We are a university robotics group that studies building work at height. We need a multirotor drone with a manipulator that holds on to a concrete wall and drills anchor holes in it, for trials in our test hall.

1. Quantity: one craft a year.
2. It drills 10 mm holes at least 80 mm deep into smooth, vertical cast concrete, within 5 degrees of square to the wall. The bit needs a feed force of 150 N.
3. It carries our own SDS-plus rotary hammer with its shell unmodified: 22 V, 450 W, 2.2 kg, 76 by 98 mm at the waist, with a 43 mm neck collar. Dust is caught at the hole.
4. The pilot lands within 100 mm of the aim, in any direction. From that one landing the bit must still reach every point of a field 200 mm high and 130 mm wide.
5. The operator stands clear of the wall and must be able to line the bit up with a mark from there.
6. Mass with hammer, without supply cable: 13.5 kg at most.
7. Size as it flies, propellers turning: within 1,400 by 1,400 by 1,000 mm high.
8. Power comes up a cable from our ground supply: 48 V DC, 100 A continuous (4,800 W), 160 A for short peaks.
9. A stop on the pilot's transmitter must halt every rotor, the hammer and all positioning drives, and must not drop a craft that is holding on to the wall. The craft always works under the hall's overhead safety line.
10. Concrete dust wears sliding bearings. Those that position or feed the tool must be replaceable with hand tools, without breaking a bonded joint.
11. Our prototype workshop builds it. One craft pays for no moulds or dies, and the workshop has no carbon-fibre sheet.

**Design reasoning**

**What the wall asks**

I size at the mass limit: 13.5 kg, or 132 N. The feed adds 150 N. The bit may stand anywhere in its field, so the feed force acts off centre and tries to turn the craft.

**1. Perch first, then push with the rotors**

- Drilling from free hover needs √(132² + 150²) = 200 N of thrust with the body leaning 49 degrees, and nothing holds the bit on its mark.
- A perched craft with a motor-driven feed puts the full 150 N on its grip, pulling it off the wall.
- So the craft perches, swings its body through 90 degrees and pushes the bit in with its propellers. Thrust and bit force then cancel, and only their offset reaches the grip. Feed and tilt need no motor.

**2. Four 19 inch rotors**

- Each gives 44 N at 1.2 N m and 5,100 rpm, 176 N in all. Hover takes 132 N and feed 150 N.
- 15 inch propellers would shorten the craft but need 19/15 = 1.27 times the power for the same thrust.
- The motors hang under the corners, which leaves the space above the frame to the tool. Centres 680 by 730 mm apart leave 197 mm between front and rear discs for the legs.

**3. Two suction cups on a frame ahead of the craft**

- Two 110 mm cups at 60 kPa hold 570 N each. They sit 820 mm apart and 489 mm above the slide tubes. The frame's lower noses stand 34 mm behind the cup lips, which leaves the bellows room to fold, and bear on the wall when the craft hangs.
- Worst case is drilling at an upper corner. The loaded cup sees 64 N from weight (132 × 472/489/2), 33 N from the bit's height (150 × 212/489/2) and 32 N from its side offset (150 × 175/820): about 128 N.
- Its lip also carries 66 N of weight by friction. At a friction of 0.6 the cup must hold 128 + 66/0.6 = 238 N in all, and it holds 2.4 times that. Vacuum lifting asks for a factor of 2, and the safety line catches a fall but doesn't make up for a lower one: 75 mm cups, at 265 N, would have only 1.1. The noses' friction, not counted here, has to cover the tool's off-centre weight and the drill's torque. More cups would help but add mass far forward. The tether's two copper cores weigh about 3.5 N a metre and hang 793 mm from the wall, on the right: each metre asks 3.5 × 793/489 + 3.5/0.6 = 11.5 N more of that cup, so at the full 60 kPa the factor of 2 just lasts for 4 m. The lock opens at 50 kPa already, where a cup holds 475 N and the factor is 475/284 = 1.7: missed. Cups of at least 125 mm, with 614 N there, must restore it and aren't in the model yet. For higher work a second line with a cable grip comes with the craft. It hangs 1.5 m to the right of the safety line, which leaves 1,500 - 607 = 893 mm to the propellers' tips, and carries the tether, so that at most 4 m of it hang on the craft.
- The uprights are 22 by 1 mm carbon tube. At the top of the lower sleeve they see 128 N × 369 mm = 47 N m, or 143 MPa. Half their plies are crossed at 45 degrees, because side drilling also twists them.

**4. Tilt and feed on one hinge carriage a side**

- A 25 by 1.5 mm carbon slide tube runs through two plastic bushes on a 4 mm aluminium lock plate, and the plate turns on the airframe's hinge tower. Perched, each tube sees 66 N × 457 mm = 30 N m at the frame's sleeve, or 49 MPa. Drilling high up brings the craft 192 mm nearer but adds the bit's moment: 66 × 265 + 75 × 212 = 33 N m, or 54 MPa, and somewhat more on the side where the bit stands.
- Drilling at the table's side tilts each hinge with 150 × 0.175/2 = 13 N m. A crossed roller bearing of 20 by 36 by 8 mm bears 43 N m in the width of one ball bearing.
- The feed is 300 mm and the bit meets the wall after 192, so 108 mm remain for the hole.
- A dowel in an arc slot ends the tilt at 0 and 90 degrees.

**5. One lock with three states**

- One servo turns a double crank that moves a 10 mm steel pin on each side by 13 mm. Fully out, the pins lock the tilt and press rubber tips on the slide tubes, for flight. Part way, they lock only the tilt, for drilling. Withdrawn, they free it.
- With the bit 212 mm off the hinge, each pin carries 150 × 212/65/2 = 245 N.
- The lock plates are aluminium: laminate is far less stiff, and bending would eat up the tip's 0.75 mm squeeze.
- With the pins withdrawn, nothing would keep the slide home while the rear rotors swing past the tubes. A curved guard on each tower therefore stands behind the tube's end collar until 61 degrees of tilt. The rotors are past at 57.

**6. A belt-driven table for the hammer**

- The field plus landing error asks for 400 by 330 mm. The strokes are 424 by 350.
- An arm with joints across the feed would need 150 × 0.212 = 32 N m at a joint. On a table the tubes carry that force and the servos only position.
- After the tilt the long axis is vertical, so its servo lifts bridge and tool, about 3.3 kg or 32 N, against 100 N rated. A cross shaft drives a belt on each side, so the bridge can't skew. At 46 rpm and 40 mm a turn it moves 30 mm/s.
- The rails are 20 by 1 mm carbon tube. With the tool at mid-rail and fully to one side, 111 N × 605/4 = 17 N m gives 62 MPa.
- In flight the tool parks 212 mm behind the hinge and balances the wall frame ahead. It runs to the middle before the tilt.

**7. Holding and aiming the group's own hammer**

- A split cradle grips the waist. A heel with a rubber pad under the tail takes feed and blows, and a toe on the cap pulls the bit back out. Power and trigger leads plug into two sockets let into the grip.
- Two line lasers and a camera ride on the neck collar. A bellows round the bit catches the dust.

**8. Power, stop and leads**

- A main switch feeds rotors and hammer. The 12 V converter taps the supply ahead of it and feeds the servos through a switch of their own. A stop opens both switches, while pumps and computer run on.
- The tether is two cores of 16 mm², tied down the right front leg to the skid.
- The tool's leads follow the bridge and carriage in strapped loops. The wall frame's cables arch over the hinges and run on inside the uprights.

**How it is made, for one craft**

- Tubes: carbon, bought to length; those that carry bushes are ground.
- Nodes, heads, carriages and clips: PA12, nylon powder printed. No mould is needed, and sockets, servo cradles and cable anchors come in one piece. Bonded sockets have 0.3 mm play, pinched ones 0.1. Slide and table bush seats are reamed or bored afterwards.
- Hinge towers, lock plates and tube clamps: 6061, milled, with inside corners rounded for the cutter. Motor plates and bearing caps are laser-cut.
- Deck and equipment plates: 2 mm phenolic laminate, routed.
- Hinge axles: 7075, turned. Lock pins: stainless steel, turned and ground.
- Bought: motors, controllers, servos, belts, bushes, bearings, cups, pumps, computer and cameras.

**Order of assembly**

1. Bond the leg nodes to the cross tubes, slide the side tubes through and pinch them. Add legs and skids.
2. Fit motors, post feet and posts at the corners.
3. Fit the deck with its electrics, and the computer under it.
4. Build the table aside with its sideways drive, lower it on the posts, then fit the lengthwise drive and the belts.
5. Fit hinge towers, pins and crank. Each slide tube lines up its two bushes before their housings are bolted.
6. Bond the wall frame on the tubes where they lie, and pinch its crossbar last.
7. Clamp in the hammer, aim the lasers, tie the leads. Propellers go on last.

For new bushes, the belts are unclamped and the leads untied. The bridge then comes off once the front posts are unbolted and the rails unpinched. The carriage comes off when the right bridge end is unpinched, and the wall frame draws out of the slide bushes, both tubes together, when the two collars are unbolted.

**Check against the brief**

The model below still lacks the larger cups, the hammer's adapter and actuator, the motors' higher rating, the pumps' battery and the tether's second line with its grip; it can't be released until they are all in.

- One a year: met, no dedicated tooling.
- Hole depth 80 mm: 108 mm of stroke; how far the bellows folds is to be tested.
- Within 5 degrees of square: to be tested; I estimate 3 at the table's side.
- Feed 150 N: to be tested at mid-height, and short high up and low down. 37.5 N a rotor against 44 leaves 26 N in all for friction in the slide bushes. High up or low down the bit's moment alone presses them with 2 × 150 × 212/238 = 267 N, so from a friction of 0.1 on drilling needs the rotors' short peak. A hole outlasts that peak, so the motors' continuous rating must rise by what the bushes' measured friction asks, within the supply's 100 A.
- Hammer unmodified, dust caught: missed at the grip, which takes two sockets for power and trigger; the rest of the shell is untouched. An adapter on the battery contacts and a clamped-on actuator, which frees the trigger when its power is cut, must replace the sockets; their room over the table's stroke has to be checked: at its right end, grip and tool supply stand only 22 mm apart. Dust capture to be tested.
- Field 200 by 130 mm: met, 224 by 150 after the landing error.
- Remote aiming: provided; accuracy to be tested.
- Mass 13.5 kg: the budget is 11.3 kg, but I estimate nearer 12.3 without the changes that are still to come, which may add 1.2 kg at most; to be weighed.
- Size: met, 1,246 by 1,213 by about 906 mm against 1,400 by 1,400 by 1,000.
- Supply: drilling is estimated at 75 A; to be tested. Full rotor torque needs the short peak.
- Stop: the wiring cuts every drive and keeps the pumps on. To be tested: whether the tool sinks, as the table has no brake, and whether the cups hold if the craft swings back in mid-tilt. The blow of that swing has to be worked out before release, and a tool that sinks needs a brake on the cross shaft.
- Bush replacement: met, only screws, clamps, ties and plugs are undone.
- Workshop limits: met, no moulds or dies, and carbon only as bought tube.

Weak spots: the cups' margin of 2.4 needs the pumps' full 60 kPa and shrinks with every metre of hanging tether, and there is no vacuum reservoir, so a lost supply drops the craft on to its safety line. A 12 V battery must keep both pumps running until the craft is taken down; its size follows from how long that takes. The tilt has no sensor of its own, so the tracking camera's IMU has to confirm the 90 degrees before the pins go in.

design.py (build123d, millimetres) builds the pieces and their assembly, and ends with product, the parts list, where each made piece names the folder of its shop programs. Its other words: bodies: what moves as one, the first standing still; joins: how the copies of a body hold; joints: a tree, each at 0 in the pose drawn; stops: copies that meet at the end of a range; loops: pins that close a linkage; couples: gears, screws, belts and cables; cables: drawn only; order: each copy with the way it comes from, and how far; show: about six seconds of the product at work; yearly: how many are made in a year; spec: the ratings, loads, sizes and flows of such a product; drives: what moves each axis; tools: tool points with their payload; balances: it walks, flies, swims or balances; unit: two parts of one bought reducer or screw. Part 1 of 5:

FILE: design.py
"""Wall-perching quadrotor with a rotary hammer. The wall frame points to -x, the left side is -y."""

import math
from functools import cache

from build123d import *


# ---- Fits and fastening
BOND = 0.3  # play of a tube in a bonded socket
SEAT = 0.3  # play of a pin or bearing that is bonded into a printed seat, in line with its shaft
PRESS = 0.02  # a seat in the hinge tower is this much under its bearing or pin
BUSH_PRESS = 0.08  # a plastic bush comes this much over its H7 seat
PINCH_PLAY, PINCH_SLIT_L = 0.1, 20  # play of a slit sleeve before it is drawn shut; the bore beyond its slit is wider
PINCH_W, PINCH_L, PINCH_OUT, PINCH_END, SLIT = 11, 10, 3, 4, 2  # lug across the slit and along the tube, bolt outside the sleeve, lug past the bolt
WALL, LEAD_IN = 3.5, 0.6  # of a printed sleeve; chamfer at the mouth of a seat
CLEAR = {2: 2.4, 2.5: 2.9, 3: 3.4, 4: 4.5}  # clearance holes
PITCH = {2: 0.4, 2.5: 0.45, 3: 0.5, 4: 0.7, 5: 0.8, 6: 1, 8: 1.25}
INSERT_D, INSERT_L = {3: 4, 4: 5.6}, {3: 4, 4: 8}  # heat-set inserts: hole and length
SHEET = 2
WASHER, SPACER, SPACER_PLAY = (9, 3.2, 0.8), (6, 3.2, 5), 0.2  # ISO 7093 M3; a metal sleeve carries the bolt's load through a printed flange
STRAP_W, STRAP_T, STRAP_PITCH, ANCHOR_T, ANCHOR_W = 2.5, 1, 10.6, 8, 18  # a loop's ends are strapped down through two holes
LOOP_D, WALL_LEAD_D, BUNDLE_D = 4, 5, 10  # a servo lead; the five-core cable to the wall frame; all leads to the tool

# ---- H-frame and landing gear
TUBE_D, TUBE_WALL = 22, 1
SLEEVE_D = TUBE_D + 2 * WALL
FRAME_Z, SIDE_Y, MOTOR_X, CROSS_X = 270, 365, 340, 52
SIDE_L = 790
TUBE_STOP = 13  # a tube ends this far from the axis of the one that it meets
NODE_L, NODE_SOCKET, NODE_LEG, NODE_PINCH_X = 64, 50, 76, 26
NODE_BOSS_W, NODE_BOSS_H, TOWER_BOLT_Z = 16, 38, 11
SPLAY, LEG_L, LEG_STOP = 6.5, 224, 14
FOAM_D, FOAM_L, FOAM_X, FOAM_GRIP = 40, 220, 75, 2
SKID_L, SKID_Z = 584, FOAM_D / 2
SKID_Y = SIDE_Y + (FRAME_Z - SKID_Z) * math.tan(math.radians(SPLAY))
LEG_SPAN = (FRAME_Z - SKID_Z) / math.cos(math.radians(SPLAY))
TEE_L, TEE_LEG, TEE_D = 44, 73, SLEEVE_D - 0.8
CLAMP_W, CLAMP_H, CLAMP_T, CLAMP_GAP, CLAMP_BOLT, CLAMP_R = 38, 13, 8, 1, 15, 1
CORNER_CLAMP_X = 45
TIE_X, REAR_TIE_Y, TIE_W, TIE_T = (125, 210), (-100, 80, 260), 4.8, 1.3

# ---- Rotors
MOTOR_PLATE_T, MOTOR_PLATE_L, MOTOR_PLATE_W, MOTOR_PLATE_D, MOTOR_PLATE_EYE = 3, 102, 42, 56, 14
MOTOR_Z = FRAME_Z - CLAMP_H - MOTOR_PLATE_T
MOTOR_D, MOTOR_H, MOTOR_BASE_D, MOTOR_PCD, MOTOR_SHAFT = 70.5, 34, 62, 35, 8
STATOR_D, STATOR_H, STATOR_Z, STATOR_TEETH, MAGNETS, AIR_GAP, MAGNET_T = 62, 13, 11, 24, 28, 0.3, 2.2
PROP_SEAT = MOTOR_H + 4
PROP_D, PROP_PITCH, PROP_HUB_D, PROP_HUB_T = 483, 203, 30, 11  # 19 x 8 inch
BLADE = [(9, 16, 7.5), (28, 21, 7), (50, 31, 5.5), (80, 39, 4.6), (115, 39, 3.9), (150, 34, 3.2), (185, 26, 2.4), (215, 18, 1.7), (233, 11, 1.2), (PROP_D / 2, 5, 0.8)]  # radius, chord, thickness
BLADE_ROOT_ANGLE, PROP_TURN = 27, 110
PROP_WASHER_D, PROP_WASHER_T, PROP_WASHER_BORE = 30, 2.5, 6.4
SPINNER_D, SPINNER_L, SPINNER_RIM, SPINNER_TIP, SPINNER_M, SPINNER_THREAD, SPINNER_DRILL = 18, 15, 6, 2, 6, 7, 9
STUD_END = PROP_SEAT + PROP_HUB_T + PROP_WASHER_T + SPINNER_THREAD - 1
SPANNER_HOLE, SPANNER_DEEP = 2.5, 3  # for a pin spanner

# ---- Posts and table
POST_D, POST_TOP = 28, 430
HEAD_D, HEAD_TOP, FRONT_HEAD_Z, REAR_HEAD_Z = 34, 481, 392, 350
FOOT_Z, FOOT_T, FOOT_H, FOOT_D, FOOT_RIB = FRAME_Z + CLAMP_H, SPACER[2], 50, 38, 4
RAIL_D, RAIL_Z, RAIL_STOP = 20, 417, 16.5
RAIL_SLEEVE_D = RAIL_D + 2 * WALL
REAR_TUBE_Z, REAR_TUBE_STOP, REAR_SOCKET = 443, 21, 52
TOOL_X, TABLE_Y = 212, 175  # the tool as parked; half of the carriage's stroke
BRIDGE_Z, BRIDGE_X, BRIDGE_PAST, BRIDGE_SOCKET = 445, 72, 8, 50
BRIDGE_END_L, CARRIAGE_L, RUNNER_D = 172, 110, 30
RAIL_BUSH, SLIDE_BUSH, PIN_BUSH = (20, 23, 21.5, 30, 1.5), (25, 28, 21.5, 35, 1.5), (10, 12, 15, 18, 1)  # bore, outside, length, flange, its thickness
BUSH_PLAY = 0.08
BUFFER_T, BUFFER_BORE = 3, 20.4
RAIL_SOCKET = MOTOR_X - TOOL_X - BRIDGE_END_L / 2 - RAIL_BUSH[4] - BUFFER_T
REAR_BRIDGE_SOCKET = SIDE_Y - TABLE_Y - CARRIAGE_L / 2 - RAIL_BUSH[4] - BUFFER_T  # its end stops the carriage
LOOP_X, LOOP_UP, BOW_DOWN, BOW_Y = 38, 52, 25, 44  # the x loops' anchors, behind the pivot and over the rail; the y loop's, under the bridge and beside the tool

# ---- Belts (GT2) and servos
BELT_Z, BELT_W, BELT_PITCH, BELT_BACK, BELT_LAND, BELT_TOOTH = 470, 10, 2, 0.38, 0.25, (1.2, 0.7, 0.7)  # tooth: root, tip, height
PULLEY_TEETH, PULLEY_D, PULLEY_HUB, PULLEY_FACE, PULLEY_FLANGE, SHAFT_D = 20, 18, 7, 11, 1, 8
PULLEY_R = PULLEY_TEETH * BELT_PITCH / (2 * math.pi)
PULLEY_MID = PULLEY_HUB + PULLEY_FLANGE + PULLEY_FACE / 2
X_BELT_IN, X_IDLER = 32, -324  # the belts lie this far inside the rails
Y_BELT_X, Y_PULLEY, Y_IDLER, Y_CLAMP = 74.5, -300, 290, 28
PAD_Z = BELT_Z - PULLEY_R + BELT_LAND
GRIP_L, GRIP_W, GRIP_T, GRIP_BOLT, GRIP_AT, GRIP_GROOVES, GRIP_GROOVE = 18.5, 26, 4, 9.5, 14, 9, (1.2, 0.8)  # belt clamp; groove: width, depth
FORK_W, FORK_BACK, FORK_NOSE, FORK_SLOT, FORK_ROOT, FORK_TAKE_UP, FORK_WALL, IDLER_PIN = 22, 22, 9, 14.4, 11, 6, 5, 5
SERVO_W, SERVO_L, SERVO_H, SERVO_NOSE, HORN_D, HORN_T, HORN_PCD = 28.5, 46.5, 34, 11.25, 20.5, 2, 16
SERVO_HOLES = [(-4, -11), (-28, -23)]  # M2.5 in each flank: from the output axis, and behind the front
CHEEK, CHEEK_PAD, HORN_TO_BELT = 3.5, (7, 0.5), 19  # a cheek touches the servo with a pad round each screw, and springs to its width
HUB_D, HUB_T, X_HUB_L, Y_HUB_L, SHAFT_PLAY = 23, 3, 53, 33, 0.02
HUB_RECESS = (HORN_D + 0.04, 1)  # centres a hub on the horn's rim: diameter, depth
OUTBOARD, OUTBOARD_D, OUTBOARD_SHOULDER = HORN_T + HORN_TO_BELT + 8.5, 22, 1.3  # a bearing beyond each driven pulley takes two thirds of the belt's pull off the servo
COUPLING_D, COUPLING_L, COUPLING_SCREW = 16, 24, 6
X_HORN_Y = SIDE_Y - X_BELT_IN + HORN_TO_BELT
COUPLING_Y = X_HORN_Y - X_HUB_L - 0.5
CROSS_SHAFT_L, SHAFT_BEARING = 648, (8, 16, 5)  # bearing 688

# ---- Hinges and lock
PIVOT_Z, SLIDE_Y, SLIDE_D, SLIDE_WALL, SLIDE_FRONT = 341, 446, 25, 1.5, -572
SLIDE_REAR = 132  # the tubes end close behind the lock plates, so that the rear rotors swing clear of them from the flight position
FEED_ON, TILT = 300, 90  # the bit meets the wall after 192
FEED_BUFFER = (32, 25.4, 5)  # rubber, at both ends of the feed
PLATE_Y, PLATE_T, PLATE_FRONT, PLATE_REAR, PLATE_H, PLATE_R = 424, 4, -151, 107, 64, 6
HUMP_FOOT, HUMP_TOP, HUMP_W, HUMP_R = (-46, 62), 81, 34, 12
LOCK_R, LOCK_HOLE = 65, 10.1
STOP_R, STOP_PIN, STOP_PIN_L, STOP_SLOT = 42, 8, 22, 8.2
HOUSING_L, HOUSING_D, HOUSING_H, HOUSING_T, HOUSING_BOLT = 30, 35, 62, 6, 24
LUG_OUT, LUG_L = 26, 10  # the wall cable is strapped to this lug of the front housing
HOUSING_X = (PLATE_FRONT + HOUSING_L / 2, PLATE_REAR - HOUSING_L / 2)
COLLAR_X = PLATE_REAR + SLIDE_BUSH[4] + FEED_BUFFER[2]
COLLAR_FLOOR, COLLAR_LEAD, COLLAR_GRIP, COLLAR_BOLT = 2, 3, 35, 6  # its closed end and the chamfer there; its cross bolt's grip and place
GUARD_R, GUARD_T, GUARD_H, GUARD_FOOT, GUARD_LEAD = SLIDE_REAR + COLLAR_FLOOR + 2, 4, 38, (18, 5), 1.5  # its rim stands just behind the collar; foot: width, thickness
GUARD_MID, GUARD_ARC = -25, 62  # degrees; it holds the collar up to a tilt of 61, and the rear rotors are past the tubes at 57
GUARD_BOLT_R, GUARD_BOLT_ARC, GUARD_BOSS = 124, 38, (11, 8)
TOWER_Y, TOWER_T, TOWER_BOSS, TOWER_LEG, TOWER_LUG, TOWER_SPOKE, TOWER_FILLET = 406, 8, 53, 16, 24, 14, 5
WALL_STRAP_X = 100  # the wall cable rises from the tower's upper spoke
PIVOT_BEARING, PIVOT_PITCH, PIVOT_ROLLER = (20, 36, 8), 27.7, 3  # crossed rollers bear a tilting moment of 43 N m; drilling at the table's side gives 13
CAP_D, CAP_BORE, CAP_T, CAP_PCD = 52, 30.5, 3, 44
AXLE_FLANGE_D, AXLE_FLANGE_T, AXLE_PCD, AXLE_PILOT_D, AXLE_PILOT_L, AXLE_SHOULDER, AXLE_M = 36, 5, 28, 12, 3.5, 23.5, 8
AXLE_PILOT, AXLE_SEAT = AXLE_PILOT_D - 0.04, PLATE_Y - TOWER_Y - PIVOT_BEARING[2]
AXLE_JOURNAL, AXLE_L = AXLE_SEAT + PIVOT_BEARING[2] - 0.3, 34
AXLE_WASHER = (AXLE_SHOULDER, 8.2, 4)  # clamps the bearing's split inner ring
PIN_D, PIN_L, PIN_FLAT, PIN_LEAD, PIN_END_Y = 9.97, 48, 14, 0.75, 431.25
TIP_D, TIP_T, TIP_SEAT = 7, 5, 2  # rubber of 70 Shore A, 0.75 into the tube; with the give of plate and tower it presses with about 30 N, which stills the slide, and the guard locks it
CRANK_R, CRANK_T, CRANK_D, CRANK_ARM, CRANK_ANGLE, CRANK_CBORE = 12, 5, 25, 11, 25, (4.2, 2.2)  # 1.1 of stroke is left before dead centre: the servo's angle sets the squeeze
LOCK_HALF, LOCK_OPEN = 26, 75  # crank travel to the working state and to the free state
PUSHROD_D, PUSHROD_BORE, PUSHROD_L, END_STUD, END_COLLAR, END_SPIGOT, ROD_END_L, BALL_W = 6, 4, 330, 8, 3, 12, 21, 6
END_RELIEF = (2.2, 1.5)  # behind the stud's thread: diameter, width
LINK_L = PUSHROD_L + 2 * (END_COLLAR + ROD_END_L)
CRANK_PIN = (CRANK_R * math.sin(math.radians(CRANK_ANGLE)), CRANK_R * math.cos(math.radians(CRANK_ANGLE)))
BALL_Y = CRANK_PIN[1] + math.sqrt(LINK_L**2 - CRANK_PIN[0] ** 2)
LOCK_SERVO_Z = PIVOT_Z - CRANK_T - HORN_T
LOCK_MOUNT_BOLTS = [(x, y) for x in (-32, 5) for y in (-24, 24)]  # from the crank's axis

# ---- Wall frame and suction
UPRIGHT_X, BAR_Z, UPRIGHT_L, UPRIGHT_STOP = -580, 874, 510, 15
GUSSET_NOSE, GUSSET_H, GUSSET_D, UPRIGHT_SLEEVE_D, STRUT_W, STRUT_T = 50, 120, 33, 30, 10, 9
GUSSET_L = PLATE_FRONT - SLIDE_BUSH[4] - FEED_ON - FEED_BUFFER[2] - UPRIGHT_X
CORNER_UP, CORNER_DOWN, CORNER_IN, CORNER_T = 21, 70, 52, 24
OUTLET_D = 16  # the leads run inside the upright, and leave at its top
WALL_SOCKET, WALL_SOCKET_BOSS = (12, 6.5, 15, 2, 9.5), (18, 17.5)  # GX12: shank, its length, flange, its thickness, front; boss: diameter, reach
SENSOR_SIZE, SENSOR_STEM = (10, 14, 18), (4, 8)
CUP_IN, CUP_DOWN, CUP_D, CUP_H, CUP_FITTING = 36, 44, 116, 51, 7
G18, G18_CORE = (9.73, 0.907), 8.8  # G1/8 thread: major diameter and pitch, core hole
STEM_HEAD_D, STEM_HEAD_L, STEM_D, STEM_L, STEM_THREAD, STEM_BORE = 20, 14, 12, 33, 12, 4.2  # thread M12 x 1
STEM_PORT, STEM_PORT_DRILL, STEM_TAP = 8, 10, 7  # G1/8 in front, M5 behind
PUMP_AT, PUMP_Z, PUMP_D, PUMP_HEAD, PUMP_L, PUMP_CLIP_H = (15, 38), 668, 30, 36, 78, 22  # behind and inside the upright
VALVE_AT, VALVE_Z, VALVE_D, VALVE_L, VALVE_CLIP_Z, VALVE_CLIP_H = (33, 44), 750, 20, 32, 757, 16
PUMP_SOCKET, VALVE_SOCKET = (-8.5, 0, PUMP_L - 2), (4.9, 0, VALVE_L - 6)

# ---- Tool
TOOL_Z = 369
WAIST = (38, -38, 60, 28)  # half width, front, back and corner radius of the hammer where it is clamped
TAIL = [(0, 31, -30, 52, 23), (6, 35, -35, 57, 26), (20, 37.5, -37.5, 59.5, 27.5), (40, *WAIST)]
NOSE = [(96, *WAIST), (126, 40, -41, 64, 30), (160, 38, -38, 54, 30), (190, 32, -32, 40, 28), (212, 26, -26, 28, 24)]
SHELL, SHELL_RIB, SHELL_SEAM = 2.5, (1.5, -4, 8, 104, 200), (8, 0.8)  # rib on each flank: height, edges, ends; seam of the tail cap: place, width and depth
SHELL_SCREWS = [(y, z) for y in (-4, 26) for z in (55, 95)]
HANDLE = [(54, 44, 52, 28), (75, 38, 44, 25), (110, 36, 42, 24), (135, 38, 46, 25), (150, 42, 50, 26)]  # along y, width, height, middle height
NECK_D, NECK_TOP, CHUCK_D, CHUCK_TOP = 43, 243, 38, 290  # 43 mm Euro collar
ARMATURE_Y, COUNTER_Y, GEAR_RATIOS = 14, 34, (4, 10 / 3)
BIT_D, BIT_FOOT, BIT_TOP = 10, 250, 444
DUST_D, DUST_FOOT, DUST_TOP, DUST_FOLDS, DUST_FOLD, DUST_GRIP, RIM_H = 68, 233, 431, 15, 3, 1.5, 11
DUST_BEAD = 2  # its first and last folds stand out
CRADLE_H, CRADLE_SPLIT, CRADLE_WALL, CRADLE_BOLT_X, CRADLE_EAR = 28, 11, 4.5, 47.5, 12
CRADLE_GAP, CRADLE_RELIEF = 1.5, 0.5  # two screws draw the cap across this gap; the flats are relieved, so that it grips the hammer's four corners
CRADLE_PAD, HEEL_W, HEEL_T, HEEL_ARM = (30, 18, 3), 22, 9, (42, 60)  # a heel under the hammer's tail takes feed force and blows through rubber
CRADLE_PAD_X, HEEL_FLARE = -15, 45  # the pad lies close to the heel's arm, which widens from this far down to both of the carriage's cross beams
CRADLE_TOE = (16, 8, 13)  # under the cap; it bears on the root of the hammer's grip, and draws the bit back out of its hole
HEEL_Z = TOOL_Z - CRADLE_PAD[2] - BRIDGE_Z
SIGHT_Z, SIGHT_H, SIGHT_ARM, SIGHT_FRONT, SIGHT_SIDE, SIGHT_PINCH = 214, 19, 16, 122, 122, -45
LASER_D, LASER_L, HOLDER_D, HOLDER_L, CAMERA_Y, CAMERA_STALK = 9, 21, (24, 17), 118, 100, 26

# ---- Electrics
DECK_Z, DECK_W, DECK_L, DECK_R, DECK_CLAMP_Y = FRAME_Z + CLAMP_H + SHEET, 152, 616, 8, (70, 285)
DECK_STRAP_Y = 301
DECK_WINDOWS = [(0, 0, 38, 60), (0, 113, 44, 30), (0, -145, 34, 56), (0, -82, 50, 24), (0, 230, 34, 66), (0, -230, 34, 66), *((x, y, 22, 160) for x in (-54, 54) for y in (-185, 185)), (-54, 0, 22, 100)]  # middle and size
ESC_SIZE, ESC_Y = (86, 38, 17), (208, 252)
CONVERTER_SIZE, CONVERTER_Y = (74, 74, 32), -145
SWITCH_SIZE, SWITCH_Y = (70, 34, 22), 167
UNIT_BOLT = 25  # each of these units is screwed from below, this far to both sides
BOARD_T, STANDOFF_L, BOARD_R, BOARD_HOLE = 1.6, 10, 3, 3.2
IO_BOARD, IO_BOARD_AT, IO_HOLES = (66, 100), (-7, 0), (28, 45)
IO_PLUGS = {"12 V in": (-16, -43), "computer": (0, -43), "servos": (16, -43), "left wall": (-27, -29), "right wall": (-27, -12), "lasers": (-27, 2), "trigger": (-27, 12), "main switch": (-27, 22), "receiver": (-27, 33.5), "USB": (13, 50)}
POWER_BOARD, POWER_BOARD_AT, POWER_HOLES = (104, 64), (0, 113), (33, 27)
POWER_PLUGS = {"in": (0, 0), "tool": (16, -25), "front left": (45.5, -11), "front right": (45.5, 11), "rear left": (-45.5, -11), "rear right": (-45.5, 11)}
INLET_PITCH, INLET_HOLE = 14, 6  # the leads from the main switch are soldered into the power board
TRAY_SIZE, TRAY_WALL, TRAY_FLANGE, TRAY_BOSS = (132, 128, 29), 2, 3, 5
COMPUTER_SIZE, COMPUTER_HOLES = (122, 120), (55, 54)
COMPUTER_PORTS = {"tracking camera": -38, "servos": -23, "12 V": -8, "aiming camera": 8, "switch board": 23, "CAN": 38}
TRACKER_SIZE, TRACKER_BOLT, TRACKER_PAD = (24.5, 108, 12.5), 25, (16, 70, 2)
SUPPLY_SIZE, SUPPLY_X, SUPPLY_CLAMP_X, SUPPLY_BOLT, SUPPLY_PLATE = (75, 35, 110), 170, 48, (25, 13), (108, 40)
SUPPLY_LID, SUPPLY_SEAM = 18, 1.5
RADIO_Y, RADIO_CLAMP_Y, RADIO_PLATE, RADIO_PLATE_DROP = -228, 39, (90, 82), 20
RECEIVER_SIZE, RECEIVER_DROP, RECEIVER_BOLT_DROP, ADAPTER_SIZE, ADAPTER_DROP, RADIO_BOLT = (60, 50, 20), 5, 21, (60, 20, 16), 47, 20
WIRE = {2.5: 3.6, 4: 4.5, 16: 8}  # silicone wire: mm2 of copper, and its outside
LEAD_D, TETHER_CORE = 8, WIRE[16]  # three phases of 2.5 mm2 side by side; one of the tether's two cores
TETHER_TIES, SKID_TIE = (104, 140), 217  # down the right front leg; the last sits on the tee's flare, and takes the tether's pull
PLUG_SIZE, PLUG_PINS, PLUG_AT, PLUG_TURN = (28, 14, 44), 15, (405, -485), 124  # the tether ends in a QS8 on the floor

UP = (Align.CENTER, Align.CENTER, Align.MIN)
X, Y, Z = Vector(1, 0, 0), Vector(0, 1, 0), Vector(0, 0, 1)

# Keyed sockets of the bought units: the face that each lies in, two offsets from that face's middle, and its size
SOCKET_DEEP, LARGE, SMALL = 4, (12, 10), (7, 5)
ESC_SOCKETS = {(end, name): (end * X, across, -1.5, size) for end in (-1, 1) for name, across, size in (("power", -5, LARGE), ("CAN", 11, SMALL))}
CONVERTER_SOCKETS = {"in": (X, 15, -5, LARGE), "out": (Y, -23, -5, LARGE)}
SWITCH_SOCKETS = {"in": (-X, 0, -2, (22, 11)), "out": (Z, 0, 0, (26, 11)), "tap": (X, -8, -2, SMALL), "enable": (X, 8, -2, SMALL)}
SUPPLY_SOCKETS = {"in": (-X, 0, -32, LARGE), "out": (-X, 0, -2, LARGE)}
RECEIVER_SOCKETS = {"out": (X, 0, 0, SMALL)}
ADAPTER_SOCKETS = {name: (-Y, along, 0, SMALL) for name, along in (("x servo", 24), ("USB", 8), ("12 V", -8), ("lock servo", -24))}
TRACKER_SOCKETS = {"USB": (-Y, 0, 0, SMALL)}
SERVO_SOCKET = (6, -16)
GRIP_SOCKETS = {"22 V": ((-14, 110, 26), LARGE), "trigger": ((-14.5, 126, 26), SMALL)}  # wired to the battery contacts, and across the trigger's switch


# ---------------------------------------------------------------- Features
def frame(origin=(0, 0, 0), z=Z, x=None):
    """A place: its origin, and where its z and x axes point."""
    return Location(Plane(origin, z_dir=z, x_dir=x or (Y if abs(Vector(z).X) > 0.9 else X)))


def rod(d, start, end, mode=Mode.ADD):
    """A round boss from one point to another."""
    way = Vector(end) - Vector(start)
    with Locations(Plane(start, z_dir=way)):
        Cylinder(d / 2, way.length, align=UP, mode=mode)


def bore(d, start, end):
    rod(d, start, end, Mode.SUBTRACT)


def lead_in(d, mouth, inward):
    with Locations(Plane(mouth, z_dir=inward)):
        Cone(d / 2 + LEAD_IN, d / 2, LEAD_IN, align=UP, mode=Mode.SUBTRACT)


def seat(d, floor, mouth, through=False):
    """A bore with a lead-in at its mouth, or at both ends."""
    bore(d, floor, mouth)
    lead_in(d, mouth, Vector(floor) - Vector(mouth))
    if through:
        lead_in(d, floor, Vector(mouth) - Vector(floor))


def block(low, high, r=0, along=Z, mode=Mode.ADD):
    """A block between two corners; its edges along one axis are rounded."""
    size = Vector([abs(v) for v in Vector(high) - Vector(low)])
    plane = Plane(frame((Vector(low) + Vector(high)) / 2 - along * size.dot(along) / 2, along))
    w, h = abs(size.dot(plane.x_dir)), abs(size.dot(plane.y_dir))
    with BuildSketch(plane) as outline:
        RectangleRounded(w, h, r) if r else Rectangle(w, h)
    extrude(outline.sketch, amount=size.dot(along), mode=mode)


def pocket(low, high, r=0, along=Z):
    block(low, high, r, along, Mode.SUBTRACT)


def half_section(points):
    """The sketch of a round piece: (radius, height) corners."""
    with BuildSketch(Plane.XZ) as section:
        Polygon(*points, align=None)
    return section.sketch


def web(plane, points, thickness):
    """A flat rib, centred on the plane."""
    with BuildSketch(plane.offset(-thickness / 2)) as outline:
        Polygon(*points, align=None)
    extrude(outline.sketch, amount=thickness, dir=plane.z_dir)


def pinch(at, sleeve_d, slit_from, slit_to):
    """Lugs, slit and M3 bolt hole on a sleeve that lies along the place's z; the lugs point along its x."""
    bolt = sleeve_d / 2 + PINCH_OUT
    root = sleeve_d / 2 - WALL + 0.5
    with Locations(at * Pos((root + bolt + PINCH_END) / 2, 0, 0)):
        Box(bolt + PINCH_END - root, PINCH_W, PINCH_L)
    with Locations(at * Pos(sleeve_d / 2 + 1, 0, (slit_from + slit_to) / 2)):
        Box(2 * (PINCH_OUT + PINCH_END), SLIT, abs(slit_to - slit_from), mode=Mode.SUBTRACT)
    with Locations(at * Pos(bolt, 0, 0) * Rot(90, 0, 0)):
        Cylinder(CLEAR[3] / 2, PINCH_W, mode=Mode.SUBTRACT)


def strap_holes(at):
    """Two holes through an anchor whose face is the place's z = 0; the lead runs along its x."""
    with Locations(*(at * Pos(0, s * STRAP_PITCH / 2, -ANCHOR_T / 2) for s in (-1, 1))):
        Cylinder(CLEAR[3] / 2, ANCHOR_T, mode=Mode.SUBTRACT)


def insert_hole(d, mouth, inward):
    bore(INSERT_D[d], mouth, Vector(mouth) + inward * (INSERT_L[d] + 1.5))


def circle_of(pcd, count, start=45):
    return [(pcd / 2 * math.cos(a), pcd / 2 * math.sin(a)) for a in (math.radians(start + 360 * k / count) for k in range(count))]


def both_ways(x, y):
    return [(i * x, j * y) for i in (-1, 1) for j in (-1, 1)]


def servo_screws(at):
    """Places of the four screws that hold a servo in its cradle."""
    return [at * frame((s * (SERVO_W / 2 + CHEEK), y, z), s * X) for s in (-1, 1) for y, z in SERVO_HOLES]


def servo_cradle(at, floor=4):
    """Two cheeks and a floor for the servo at this place; the floor lies under the end away from its horn."""
    tail = SERVO_NOSE - SERVO_L
    with Locations(at * Pos(0, (tail - floor + SERVO_NOSE) / 2, -SERVO_H / 2)):
        Box(SERVO_W + 2 * CHEEK, SERVO_L + floor, SERVO_H)
    servo_room(at)


def servo_room(at):
    with Locations(at * Pos(0, SERVO_NOSE - SERVO_L / 2 + 0.4, -SERVO_H / 2)):
        Box(SERVO_W + 2 * CHEEK_PAD[1], SERVO_L + 1.6, SERVO_H + 0.8, mode=Mode.SUBTRACT)
    with Locations(*(place * Pos(0, 0, -CHEEK) for place in servo_screws(at))):
        Cylinder(CHEEK_PAD[0] / 2, 2 * CHEEK_PAD[1], align=UP)
    with Locations(*servo_screws(at)):
        Cylinder(CLEAR[2.5] / 2, 2 * CHEEK + 1, mode=Mode.SUBTRACT)


def outboard_post(at, foot):
    """A seat for the bearing beyond the pulley of the servo at this place, on a post that reaches so far down."""
    near, far = ((at * Pos(0, 0, z)).position for z in (OUTBOARD - OUTBOARD_SHOULDER, OUTBOARD + SHAFT_BEARING[2]))
    rod(OUTBOARD_D, near, far)
    with Locations(at * Pos(0, -foot / 2, OUTBOARD - OUTBOARD_SHOULDER)):
        Box(OUTBOARD_D - 2, foot, OUTBOARD_SHOULDER + SHAFT_BEARING[2], align=UP)
    bore(SHAFT_BEARING[1] - 2.5, near, far)
    seat(SHAFT_BEARING[1] + SEAT, (at * Pos(0, 0, OUTBOARD)).position, far)


def belt_pad(at):
    """A seat for two belt clamps: the belt runs along the place's x, in a channel as deep as its back is thick."""
    with Locations(at * Pos(0, 0, -3.5)):
        Box(2 * GRIP_AT + GRIP_L + 4, GRIP_W + 2, 7)
    with Locations(at):
        Box(100, BELT_W + 0.6, 2 * (BELT_BACK + BELT_LAND), mode=Mode.SUBTRACT)
    for x, y in both_ways(GRIP_AT, GRIP_BOLT):
        insert_hole(3, (at * Pos(x, y, 0)).position, -Z)


def fork_guide(at, wall_side):
    """Floor, side wall and anchor for the idler fork at this place."""
    back, half = -FORK_BACK - FORK_TAKE_UP - FORK_WALL, FORK_W / 2 + 0.2
    with Locations(at * Pos(back / 2, wall_side * 2, -2)):
        Box(-back, 2 * half + 4, 2 * half + 3.6)
    with Locations(at * Pos(back / 2 + FORK_WALL, -wall_side, 1)):
        Box(-back, 2 * half + 2, 2 * half + 2, mode=Mode.SUBTRACT)
    bore(CLEAR[4], (at * Pos(back - 1, 0, 0)).position, at.position)


def runner(start, end):
    """Reamed seats for a flanged bush at both ends of a sleeve."""
    way = (Vector(end) - Vector(start)).normalized()
    seat(RAIL_BUSH[1], start, end, through=True)
    bore(RAIL_BUSH[1] + 0.6, Vector(start) + way * RAIL_BUSH[2], Vector(end) - way * RAIL_BUSH[2])


def hammer_section(z, half, front, back, r, inset=0):
    with BuildSketch(Plane.XY.offset(z)) as section:
        with Locations((0, (front + back) / 2)):
            RectangleRounded(2 * (half - inset), back - front - 2 * inset, r - inset)
    return section.sketch


def socket_place(size, face, across, up, _):
    """The middle of a socket's floor, looking out, on a unit that stands on z = 0."""
    side, top = (Y, Z) if face.X else (X, Z) if face.Y else (X, Y)
    return frame(Z * size[2] / 2 + face * (abs(face.dot(Vector(size))) / 2 - SOCKET_DEEP) + side * across + top * up, face, side)


def socket(at, size):
    """Two of its corners are bevelled, so that the plug goes in one way round."""
    with BuildSketch(Plane(at)) as outline:
        Rectangle(*size)
        chamfer(outline.vertices().group_by(Axis.X)[0], size[1] / 5)
    extrude(outline.sketch, amount=SOCKET_DEEP + 1, mode=Mode.SUBTRACT)


# ---------------------------------------------------------------- Airframe
LEG_WAY = Vector(0, math.sin(math.radians(SPLAY)), -math.cos(math.radians(SPLAY)))
NODE_PINCHES = [frame((s * NODE_PINCH_X, 0, 0), X, -Z) for s in (-1, 1)]


def make_leg_node():
    """Joins side tube, cross tube, leg and hinge tower; +y points outward."""
    with BuildPart() as node:
        rod(SLEEVE_D, -X * NODE_L / 2, X * NODE_L / 2)
        rod(SLEEVE_D - 0.4, (0, 0, 0), -Y * NODE_SOCKET)
        rod(SLEEVE_D - 0.8, (0, 0, 0), LEG_WAY * NODE_LEG)
        block((-NODE_BOSS_W / 2, 0, -NODE_BOSS_H / 2), (NODE_BOSS_W / 2, TOWER_Y - SIDE_Y, NODE_BOSS_H / 2), 5, Y)
        pocket((-NODE_BOSS_W, 19, -5), (NODE_BOSS_W, TOWER_Y - SIDE_Y - 5, 5), 3, X)
        for at in NODE_PINCHES:
            pinch(at, SLEEVE_D, -PINCH_L, PINCH_L)
        seat(TUBE_D + PINCH_PLAY, -X * NODE_L / 2, X * NODE_L / 2, through=True)
        bore(TUBE_D + BOND + PINCH_PLAY, X * (PINCH_L - NODE_PINCH_X - 1), X * (NODE_PINCH_X + 1 - PINCH_L))
        seat(TUBE_D + BOND, -Y * TUBE_STOP, -Y * NODE_SOCKET)
        seat(TUBE_D + BOND, LEG_WAY * LEG_STOP, LEG_WAY * NODE_LEG)
        for z in (-TOWER_BOLT_Z, TOWER_BOLT_Z):
            insert_hole(4, (0, TOWER_Y - SIDE_Y, z), -Y)
    return node.part


def make_skid_tee():
    with BuildPart() as tee:
        rod(SLEEVE_D, -X * TEE_L / 2, X * TEE_L / 2)
        rod(TEE_D, (0, 0, 0), Z * TEE_LEG)
        web(Plane.XZ, [(-TEE_L / 2 + 1, 12), (TEE_L / 2 - 1, 12), (12, 30), (-12, 30)], 4)
        seat(TUBE_D + BOND, -X * TEE_L / 2, X * TEE_L / 2, through=True)
        seat(TUBE_D + BOND, Z * (LEG_SPAN - LEG_STOP - LEG_L), Z * TEE_LEG)
    return tee.part


def make_skid_sleeve():
    return ring(FOAM_D, TUBE_D - FOAM_GRIP, FOAM_L)


def clamp_half(hole):
    """One half of a split clamp, under a tube that runs along x."""
    with BuildPart() as clamp:
        block((-CLAMP_T / 2, -CLAMP_W / 2, -CLAMP_H), (CLAMP_T / 2, CLAMP_W / 2, -CLAMP_GAP / 2), CLAMP_R, X)
        bore(TUBE_D, -X * CLAMP_T, X * CLAMP_T)
        with Locations((0, -CLAMP_BOLT), (0, CLAMP_BOLT)):
            Hole(hole / 2)
    return clamp.part


def make_tube_clamp():
    return clamp_half(CLEAR[3])


def make_tapped_clamp():
    return clamp_half(3)


def make_motor_plate():
    with BuildPart() as plate:
        with BuildSketch():
            RectangleRounded(MOTOR_PLATE_L, MOTOR_PLATE_W, 5)
            Circle(MOTOR_PLATE_D / 2)
            Circle(MOTOR_PLATE_EYE / 2, mode=Mode.SUBTRACT)
            with Locations(*both_ways(CORNER_CLAMP_X, CLAMP_BOLT)):
                Circle(CLEAR[3] / 2, mode=Mode.SUBTRACT)
            with Locations(*circle_of(MOTOR_PCD, 4)):
                Circle(CLEAR[4] / 2, mode=Mode.SUBTRACT)
            with Locations((-32, 0), (32, 0)):  # cooling air
                RectangleRounded(14, 24, 5, mode=Mode.SUBTRACT)
        extrude(amount=MOTOR_PLATE_T)
    return plate.part


def make_prop_washer():
    r, eye, c = PROP_WASHER_D / 2, PROP_WASHER_BORE / 2, 1
    with BuildPart() as washer:
        revolve(half_section([(eye, 0), (r, 0), (r, PROP_WASHER_T - c), (r - c, PROP_WASHER_T), (eye, PROP_WASHER_T)]), Axis.Z)
    return washer.part


def make_spinner_nut():
    with BuildPart() as nut:
        revolve(half_section([(0, 0), (SPINNER_D / 2, 0), (SPINNER_D / 2, SPINNER_RIM), (SPINNER_TIP / 2, SPINNER_L), (0, SPINNER_L)]), Axis.Z)
        bore(SPINNER_M, (0, 0, 0), Z * SPINNER_THREAD)
        bore(SPINNER_M - PITCH[SPINNER_M], (0, 0, 0), Z * SPINNER_DRILL)
        for s in (-1, 1):
            bore(SPANNER_HOLE, (s * SPINNER_D / 2, 0, SPINNER_RIM / 2), (s * (SPINNER_D / 2 - SPANNER_DEEP), 0, SPINNER_RIM / 2))
            bore(3, (0, s * SPINNER_D / 2, SPINNER_RIM / 2), Z * SPINNER_RIM / 2)  # set screws lock it, as the rotors run both ways
    return nut.part


def make_post_foot():
    with BuildPart() as foot:
        block((-MOTOR_PLATE_L / 2, -MOTOR_PLATE_W / 2, 0), (MOTOR_PLATE_L / 2, MOTOR_PLATE_W / 2, FOOT_T), 5)
        Cone(FOOT_D / 2, POST_D / 2 + 2, FOOT_H, align=UP)
        web(Plane.XZ, [(-CORNER_CLAMP_X, FOOT_T), (CORNER_CLAMP_X, FOOT_T), (22, 14), (15, FOOT_H - 10), (-15, FOOT_H - 10), (-22, 14)], FOOT_RIB)
        seat(POST_D + BOND, Z * FOOT_T, Z * FOOT_H)
        bore(POST_D - 6, (0, 0, 0), Z * FOOT_T)
        for x, y in both_ways(CORNER_CLAMP_X, CLAMP_BOLT):
            bore(SPACER[0] + SPACER_PLAY, (x, y, 0), (x, y, FOOT_T))
    return foot.part


def equipment_plate(size, middle, holes, windows=(), r=4):
    with BuildPart() as plate:
        with BuildSketch():
            with Locations(middle):
                RectangleRounded(*size, r)
            with Locations(*holes):
                Circle(CLEAR[3] / 2, mode=Mode.SUBTRACT)
            for x, y, w, h in windows:
                with Locations((x, y)):
                    RectangleRounded(w, h, 6, mode=Mode.SUBTRACT)
        extrude(amount=SHEET)
    return plate.part


DECK_CLAMPS = [p for y in DECK_CLAMP_Y for p in both_ways(CROSS_X, y)]
IO_POSTS = [(IO_BOARD_AT[0] + x, IO_BOARD_AT[1] + y) for x, y in both_ways(*IO_HOLES)]
POWER_POSTS = [(POWER_BOARD_AT[0] + x, POWER_BOARD_AT[1] + y) for x, y in both_ways(*POWER_HOLES)]
UNIT_BOLTS = [(s * UNIT_BOLT, y) for y in (*ESC_Y, *(-v for v in ESC_Y), CONVERTER_Y, SWITCH_Y) for s in (-1, 1)]
RADIO_BOLTS = [(s * RADIO_BOLT, -drop) for drop in (RECEIVER_BOLT_DROP, ADAPTER_DROP) for s in (-1, 1)]


def make_deck():
    clamps = [(x + s * CLAMP_BOLT, y) for x, y in DECK_CLAMPS for s in (-1, 1)]
    mount = [(LOCK_R + x, y) for x, y in LOCK_MOUNT_BOLTS]
    straps = [(x - CROSS_X, y) for x, y in both_ways(STRAP_PITCH / 2, DECK_STRAP_Y)]
    return equipment_plate((DECK_W, DECK_L), (0, 0), clamps + mount + straps + IO_POSTS + POWER_POSTS + UNIT_BOLTS, DECK_WINDOWS, DECK_R)


def make_supply_plate():
    return equipment_plate(SUPPLY_PLATE, (0, 0), both_ways(SUPPLY_CLAMP_X, CLAMP_BOLT) + both_ways(*SUPPLY_BOLT))


def make_radio_plate():
    return equipment_plate(RADIO_PLATE, (0, -RADIO_PLATE_DROP), both_ways(RADIO_CLAMP_Y, CLAMP_BOLT) + RADIO_BOLTS)


def make_computer_tray():
    """Hangs under the cross tubes; z = 0 is its rim."""
    x, y, h = TRAY_SIZE[0] / 2, TRAY_SIZE[1] / 2, TRAY_SIZE[2]
    with BuildPart() as tray:
        block((-x, -y, -h), (x, y, 0), 5)
        for cx, cy in both_ways(CROSS_X, DECK_CLAMP_Y[0]):
            block((cx - CLAMP_W / 2 - 1, math.copysign(y - 8, cy), -TRAY_FLANGE), (cx + CLAMP_W / 2 + 1, cy + math.copysign(6, cy), 0), 3)
            for s in (-1, 1):
                bore(CLEAR[3], (cx + s * CLAMP_BOLT, cy, 0), (cx + s * CLAMP_BOLT, cy, -TRAY_FLANGE))
        pocket((TRAY_WALL - x, TRAY_WALL - y, TRAY_WALL - h), (x - TRAY_WALL, y - TRAY_WALL, 0), 3)
        for bx, by in both_ways(*COMPUTER_HOLES):
            rod(9, (bx, by, -h + 1), (bx, by, -h + TRAY_WALL + TRAY_BOSS))
            insert_hole(3, (bx, by, -h + TRAY_WALL + TRAY_BOSS), -Z)
        for k in range(-3, 4):  # vents
            pocket((14 * k - 4, -45, -h), (14 * k + 4, 45, -h + TRAY_WALL), 3.5)
        pocket((x - TRAY_WALL, -45, -h + 7), (x, 45, -4), 3, X)  # the computer's ports
        for s in (-1, 1):
            bore(CLEAR[3], (-x, s * TRACKER_BOLT, -h / 2), (TRAY_WALL - x, s * TRACKER_BOLT, -h / 2))
    return tray.part


def make_camera_pad():
    with BuildPart() as pad:
        with BuildSketch():
            RectangleRounded(*TRACKER_PAD[:2], 3)
            with Locations((0, -TRACKER_BOLT), (0, TRACKER_BOLT)):
                Circle(CLEAR[3] / 2, mode=Mode.SUBTRACT)
        extrude(amount=TRACKER_PAD[2])
    return pad.part


def bare_board(size, holes, hole=BOARD_HOLE):
    with BuildPart() as board:
        with BuildSketch():
            RectangleRounded(*size, BOARD_R)
            with Locations(*both_ways(*holes)):
                Circle(hole / 2, mode=Mode.SUBTRACT)
        extrude(amount=BOARD_T)
    return board.part


def make_switch_board():
    return bare_board(IO_BOARD, IO_HOLES)


def make_power_board():
    with BuildPart() as board:
        add(bare_board(POWER_BOARD, POWER_HOLES))
        with Locations(POWER_PLUGS["in"]), GridLocations(INLET_PITCH, 0, 2, 1):
            Hole(INLET_HOLE / 2)
    return board.part


# ---------------------------------------------------------------- Table (heads and bridge ends have their origin on the rail's axis)
BELT_UP, BRIDGE_UP, REAR_UP = BELT_Z - RAIL_Z, BRIDGE_Z - RAIL_Z, REAR_TUBE_Z - RAIL_Z
BRIDGE_SOCKETS = [(-BRIDGE_X, BRIDGE_SOCKET), (BRIDGE_X, REAR_BRIDGE_SOCKET)]
X_FORK = Pos(MOTOR_X + X_IDLER, -X_BELT_IN, BELT_UP)
X_SERVO = frame((0, X_HORN_Y - SIDE_Y + HORN_T, BELT_UP), -Y, X)
Y_SERVO = frame((Y_BELT_X - HORN_TO_BELT - HORN_T, Y_PULLEY + SIDE_Y, BELT_UP), X, Y)
Y_FORK = frame((Y_BELT_X, Y_IDLER - SIDE_Y, BELT_UP), Z, -Y)
RAIL_PINCH = frame((RAIL_SOCKET - PINCH_L / 2 - 1, 0, 0), X, -Z)
BRIDGE_PINCHES = [frame((x, PINCH_L / 2 + 1 - length, BRIDGE_UP), -Y, way) for (x, length), way in zip(BRIDGE_SOCKETS, (X, -Z))]
LOOP_ANCHOR = frame((LOOP_X - LOOP_D / 2, 0, LOOP_UP), X, -Z)
BOW_ANCHORS = [frame((-BRIDGE_X, 1 - BRIDGE_SOCKET, BRIDGE_UP - BOW_DOWN), -Y, -X), frame((-BRIDGE_X, BOW_Y, -BOW_DOWN), Y, X)]  # on the right bridge end, and on the carriage


def head_sockets(foot_z, toward, play=BOND):
    """The seats of the post and of the rail."""
    seat(POST_D + BOND, Z * (POST_TOP - RAIL_Z), Z * (foot_z - RAIL_Z))
    seat(RAIL_D + play, toward * RAIL_STOP, toward * RAIL_SOCKET)


def make_front_head_right():
    """Pinched on its rail, so that the bridge comes off for new bushes."""
    with BuildPart() as head:
        rod(HEAD_D, Z * (FRONT_HEAD_Z - RAIL_Z), Z * (HEAD_TOP - RAIL_Z))
        chamfer(head.edges().filter_by(GeomType.CIRCLE), 1.5)
        rod(RAIL_SLEEVE_D, (0, 0, 0), X * RAIL_SOCKET)
        block((-12, -18, BELT_UP - 15), (12, 0, BELT_UP + 9))
        fork_guide(X_FORK, 1)
        pinch(RAIL_PINCH, RAIL_SLEEVE_D, PINCH_L / 2 + 2 - PINCH_SLIT_L, PINCH_L)
        head_sockets(FRONT_HEAD_Z, X, PINCH_PLAY)
        bore(POST_D - 2, Z * (POST_TOP - RAIL_Z + 3), Z * (HEAD_TOP - RAIL_Z - 3))
        bore(POST_D - 8, (0, 0, 0), Z * (POST_TOP - RAIL_Z + 3))
    return head.part


def make_front_head_left():
    return mirror(make_front_head_right(), Plane.XZ)


def make_rear_head_right():
    """Carries the x servo and the bearing beside its pulley."""
    with BuildPart() as head:
        rod(HEAD_D, Z * (REAR_HEAD_Z - RAIL_Z), Z * (POST_TOP - RAIL_Z + 2))
        chamfer(head.edges().sort_by(Axis.Z)[0], 1.5)
        rod(RAIL_SLEEVE_D, (0, 0, 0), -X * RAIL_SOCKET)
        rod(SLEEVE_D, (0, -5, REAR_UP), (0, -REAR_SOCKET, REAR_UP))
        web(Plane.YZ, [(-12, REAR_UP), (-REAR_SOCKET + 2, REAR_UP - 12), (-15, REAR_HEAD_Z - RAIL_Z + 4)], 5)
        servo_cradle(X_SERVO, 8)
        outboard_post(X_SERVO, BELT_UP - REAR_UP)
        head_sockets(REAR_HEAD_Z, -X)
        seat(TUBE_D + BOND, (0, -REAR_TUBE_STOP, REAR_UP), (0, -REAR_SOCKET, REAR_UP))
    return head.part


def make_rear_head_left():
    """Carries the cross shaft's bearing."""
    with BuildPart() as head:
        rod(HEAD_D, Z * (REAR_HEAD_Z - RAIL_Z), Z * (HEAD_TOP - RAIL_Z + 2))
        chamfer(head.edges().filter_by(GeomType.CIRCLE), 1.5)
        rod(RAIL_SLEEVE_D, (0, 0, 0), -X * RAIL_SOCKET)
        rod(SLEEVE_D, (0, 0, REAR_UP), (0, REAR_SOCKET, REAR_UP))
        web(Plane.YZ, [(12, REAR_UP), (REAR_SOCKET - 2, REAR_UP - 12), (15, REAR_HEAD_Z - RAIL_Z + 4)], 5)
        rod(SHAFT_BEARING[1] + 6, (0, 0, BELT_UP), (0, REAR_TUBE_STOP, BELT_UP))
        head_sockets(REAR_HEAD_Z, -X)
        seat(TUBE_D + BOND, (0, REAR_TUBE_STOP, REAR_UP), (0, REAR_SOCKET, REAR_UP))
        bore(POST_D - 6, (0, 0, 0), Z * (HEAD_TOP - RAIL_Z - 1))
        seat(SHAFT_BEARING[1] + SEAT, (0, REAR_TUBE_STOP - SHAFT_BEARING[2], BELT_UP), (0, REAR_TUBE_STOP, BELT_UP))
        bore(SHAFT_BEARING[1] - 2.5, (0, 0, BELT_UP), (0, REAR_TUBE_STOP, BELT_UP))
    return head.part


def bridge_end(inward):
    """A sleeve on the rail, two sockets for the bridge tubes, a shelf for the belt, and a post for the x loop."""
    rod(RUNNER_D, -X * BRIDGE_END_L / 2, X * BRIDGE_END_L / 2)
    for x, length in BRIDGE_SOCKETS:
        rod(RAIL_SLEEVE_D, (x, -inward * (BRIDGE_PAST + 3), BRIDGE_UP), (x, inward * length, BRIDGE_UP))
        block((x - 10, -9, 0), (x + 10, 9, BRIDGE_UP), 3)
        web(Plane.YZ.offset(x), [(0, -6), (inward * (BRIDGE_SOCKET - 4), BRIDGE_UP - 12), (0, BRIDGE_UP)], 5)
    for x in (-20, 0, 20):
        web(Plane.YZ.offset(x), [(0, 5), (inward * 12, 5), (inward * (X_BELT_IN + 12), PAD_Z - RAIL_Z - 6), (inward * (X_BELT_IN - 13), PAD_Z - RAIL_Z - 6)], 4)
    belt_pad(Pos(0, inward * X_BELT_IN, PAD_Z - RAIL_Z))
    block((LOOP_ANCHOR.position.X - ANCHOR_T, -ANCHOR_W / 2, 0), (LOOP_ANCHOR.position.X, ANCHOR_W / 2, LOOP_UP + 6), 4, X)
    strap_holes(LOOP_ANCHOR)


def bridge_end_seats(inward, play):
    runner(-X * BRIDGE_END_L / 2, X * BRIDGE_END_L / 2)
    for x, length in BRIDGE_SOCKETS:
        seat(RAIL_D + play, (x, 0, BRIDGE_UP), (x, inward * length, BRIDGE_UP))
        bore(RAIL_D + BOND, (x, -inward * BRIDGE_PAST, BRIDGE_UP), (x, inward * (length - PINCH_SLIT_L + 2), BRIDGE_UP))


def hanging_anchor(at):
    """An anchor of the y loop, under a sleeve of the bridge."""
    middle = (at * Pos(0, 0, -ANCHOR_T / 2)).position
    block(middle + Vector(-6, -ANCHOR_T / 2, -ANCHOR_W / 2), middle + Vector(6, ANCHOR_T / 2, BOW_DOWN), 4, Y)
    strap_holes(at)


def make_bridge_end_left():
    """Carries the y servo and the bearing beside its pulley."""
    with BuildPart() as end:
        bridge_end(1)
        y = Y_SERVO.position.Y
        block((Y_SERVO.position.X - 2, y - 14, BRIDGE_UP - 14), (BRIDGE_X, y + 14, BRIDGE_UP + 6))
        block((18.5, X_BELT_IN + 10, PAD_Z - RAIL_Z - 12), (24, y - 15, PAD_Z - RAIL_Z - 5))
        servo_cradle(Y_SERVO)
        outboard_post(Y_SERVO, BELT_UP - BRIDGE_UP + 4)
        bridge_end_seats(1, BOND)
    return end.part


def make_bridge_end_right():
    """Carries the y idler; it is pinched on the bridge tubes, which sets the bridge to the rails' gauge."""
    with BuildPart() as end:
        bridge_end(-1)
        fork_guide(Y_FORK, -1)
        hanging_anchor(BOW_ANCHORS[0])
        for at in BRIDGE_PINCHES:
            pinch(at, RAIL_SLEEVE_D, PINCH_L / 2 + 1 - PINCH_SLIT_L, PINCH_L)
        bridge_end_seats(-1, PINCH_PLAY)
    return end.part


CARRIAGE_PAD = frame((Y_BELT_X, Y_CLAMP, PAD_Z - BRIDGE_Z), Z, Y)


def hammer_room():
    half, front, back, r = WAIST
    extrude(hammer_section(-CRADLE_H / 2, *WAIST), amount=CRADLE_H, mode=Mode.SUBTRACT)
    pocket((-half - CRADLE_RELIEF, front + r - 4, -CRADLE_H / 2), (half + CRADLE_RELIEF, back - r + 4, CRADLE_H / 2))
    pocket((r - half - 4, front - CRADLE_RELIEF, -CRADLE_H / 2), (half - r + 4, back + CRADLE_RELIEF, CRADLE_H / 2))

def make_tool_carriage():
    """Runs on both bridge tubes, and is the front half of the hammer's cradle, with the heel under its tail."""
    with BuildPart() as carriage:
        extrude(hammer_section(-CRADLE_H / 2, *WAIST, -CRADLE_WALL), amount=CRADLE_H)
        pocket((-BRIDGE_X, CRADLE_SPLIT, -CRADLE_H), (BRIDGE_X, 100, CRADLE_H))
        block((-BRIDGE_X, -3, -10), (BRIDGE_X, CRADLE_SPLIT, 10))
        block((-BRIDGE_X, WAIST[1] - CRADLE_WALL + 1, -10), (BRIDGE_X, WAIST[1] + 1, 10))
        block((-BRIDGE_X, WAIST[1], -10), (0, 0, 10))
        block((0, WAIST[1], -1.5), (BRIDGE_X, 0, 1.5))
        for x in (-BRIDGE_X, BRIDGE_X):
            rod(RUNNER_D, (x, -CARRIAGE_L / 2, 0), (x, CARRIAGE_L / 2, 0))
        (inner, outer), toe, front = HEEL_ARM, CRADLE_PAD_X + CRADLE_PAD[0] / 2 + 1, WAIST[1] - CRADLE_WALL + 1
        web(Plane.YZ.offset(-(inner + outer) / 2), [(0, 0), (front, 0), (front, -10), (-HEEL_W / 2, -HEEL_FLARE), (0, -HEEL_FLARE)], outer - inner)
        web(Plane.XZ, [(-inner, 0), (-outer, 0), (-outer, HEEL_Z), (HEEL_T - outer, HEEL_Z - HEEL_T), (CRADLE_PAD_X, HEEL_Z - HEEL_T), (toe, HEEL_Z - HEEL_T / 2), (toe, HEEL_Z), (6 - inner, HEEL_Z), (-inner, HEEL_Z + 8)], HEEL_W)
        belt_pad(CARRIAGE_PAD)
        hanging_anchor(BOW_ANCHORS[1])
        hammer_room()
        for s in (-1, 1):
            runner((s * BRIDGE_X, -CARRIAGE_L / 2, 0), (s * BRIDGE_X, CARRIAGE_L / 2, 0))
            insert_hole(4, (s * CRADLE_BOLT_X, CRADLE_SPLIT, 0), -Y)
    return carriage.part


def make_cradle_cap():
    grip = Pos(0, 0, TOOL_Z - BRIDGE_Z) * make_hammer_grip()
    with BuildPart() as cap:
        extrude(hammer_section(-CRADLE_H / 2, *WAIST, -CRADLE_WALL), amount=CRADLE_H)
        block((-CRADLE_BOLT_X - 5.5, CRADLE_SPLIT, -10), (CRADLE_BOLT_X + 5.5, CRADLE_SPLIT + CRADLE_EAR, 10), 4, Y)
        pocket((-BRIDGE_X, -100, -CRADLE_H), (BRIDGE_X, CRADLE_SPLIT + CRADLE_GAP, CRADLE_H))
        wide, thick, long = CRADLE_TOE
        block((-wide / 2, WAIST[2] + CRADLE_RELIEF, -CRADLE_H / 2 - long), (wide / 2, WAIST[2] + thick, CRADLE_H / 2), 2)
        add(grip, mode=Mode.SUBTRACT)
        hammer_room()
        for s in (-1, 1):
            bore(CLEAR[4], (s * CRADLE_BOLT_X, 0, 0), (s * CRADLE_BOLT_X, 40, 0))
    return cap.part


def make_cradle_pad():
    with BuildPart() as pad:
        with BuildSketch():
            RectangleRounded(*CRADLE_PAD[:2], 1.5)
        extrude(amount=CRADLE_PAD[2])
    return pad.part


def make_buffer():
    return ring(RAIL_SLEEVE_D, BUFFER_BORE, BUFFER_T)


def make_feed_buffer():
    return ring(*FEED_BUFFER)


def make_idler_fork():
    """The idler turns about y at the origin; the tension screw pulls toward -x."""
    with BuildPart() as fork:
        block((-FORK_BACK, -FORK_W / 2, -FORK_W / 2), (FORK_NOSE, FORK_W / 2, FORK_W / 2))
        fillet(fork.edges().filter_by(Axis.Y).group_by(Axis.X)[-1], 8)
        pocket((-FORK_ROOT, -FORK_SLOT / 2, -FORK_W), (FORK_NOSE, FORK_SLOT / 2, FORK_W))
        seat(IDLER_PIN + SEAT, -Y * FORK_W / 2, Y * FORK_W / 2, through=True)
        bore(CLEAR[4], -X * FORK_BACK, (0, 0, 0))
        bore(INSERT_D[4], -X * FORK_ROOT, -X * (FORK_ROOT + INSERT_L[4]))  # the belt's pull draws the insert against its floor
    return fork.part


def make_belt_clamp():
    """Its grooved face, z = 0, takes the teeth of a GT2 belt."""
    with BuildPart() as clamp:
        block((-GRIP_L / 2, -GRIP_W / 2, 0), (GRIP_L / 2, GRIP_W / 2, GRIP_T))
        with GridLocations(BELT_PITCH, 0, GRIP_GROOVES, 1):
            Box(GRIP_GROOVE[0], GRIP_W, GRIP_GROOVE[1], align=UP, mode=Mode.SUBTRACT)
        with Locations((0, -GRIP_BOLT), (0, GRIP_BOLT)):
            Hole(CLEAR[3] / 2)
    return clamp.part


def servo_hub(length):
    r, recess, lip, c = (SHAFT_D - SHAFT_PLAY) / 2, HUB_RECESS[0] / 2, -HUB_RECESS[1], 0.5
    with BuildPart() as hub:
        revolve(half_section([(0, 0), (recess, 0), (recess, lip), (HUB_D / 2, lip), (HUB_D / 2, HUB_T), (r, HUB_T), (r, length - c), (r - c, length), (0, length)]), Axis.Z)
        with Locations(*circle_of(HORN_PCD, 4)):
            Hole(CLEAR[2] / 2)
    return hub.part


def make_x_hub():
    return servo_hub(X_HUB_L)


def make_y_hub():
    return servo_hub(Y_HUB_L)


def make_shaft_coupling():
    r, c = COUPLING_D / 2, 0.5
    with BuildPart() as coupling:
        revolve(half_section([(SHAFT_D / 2, 0), (r, 0), (r, COUPLING_L - c), (r - c, COUPLING_L), (SHAFT_D / 2, COUPLING_L)]), Axis.Z)
        for z in (COUPLING_SCREW, COUPLING_L - COUPLING_SCREW):
            bore(3, (0, 0, z), (r, 0, z))
    return coupling.part


def make_cross_shaft():
    with BuildPart() as shaft:
        Cylinder((SHAFT_D - SHAFT_PLAY) / 2, CROSS_SHAFT_L, align=UP)
    return shaft.part


SIGHT_LUG = Rot(0, 0, SIGHT_PINCH) * Pos(0, 0, SIGHT_H / 2)
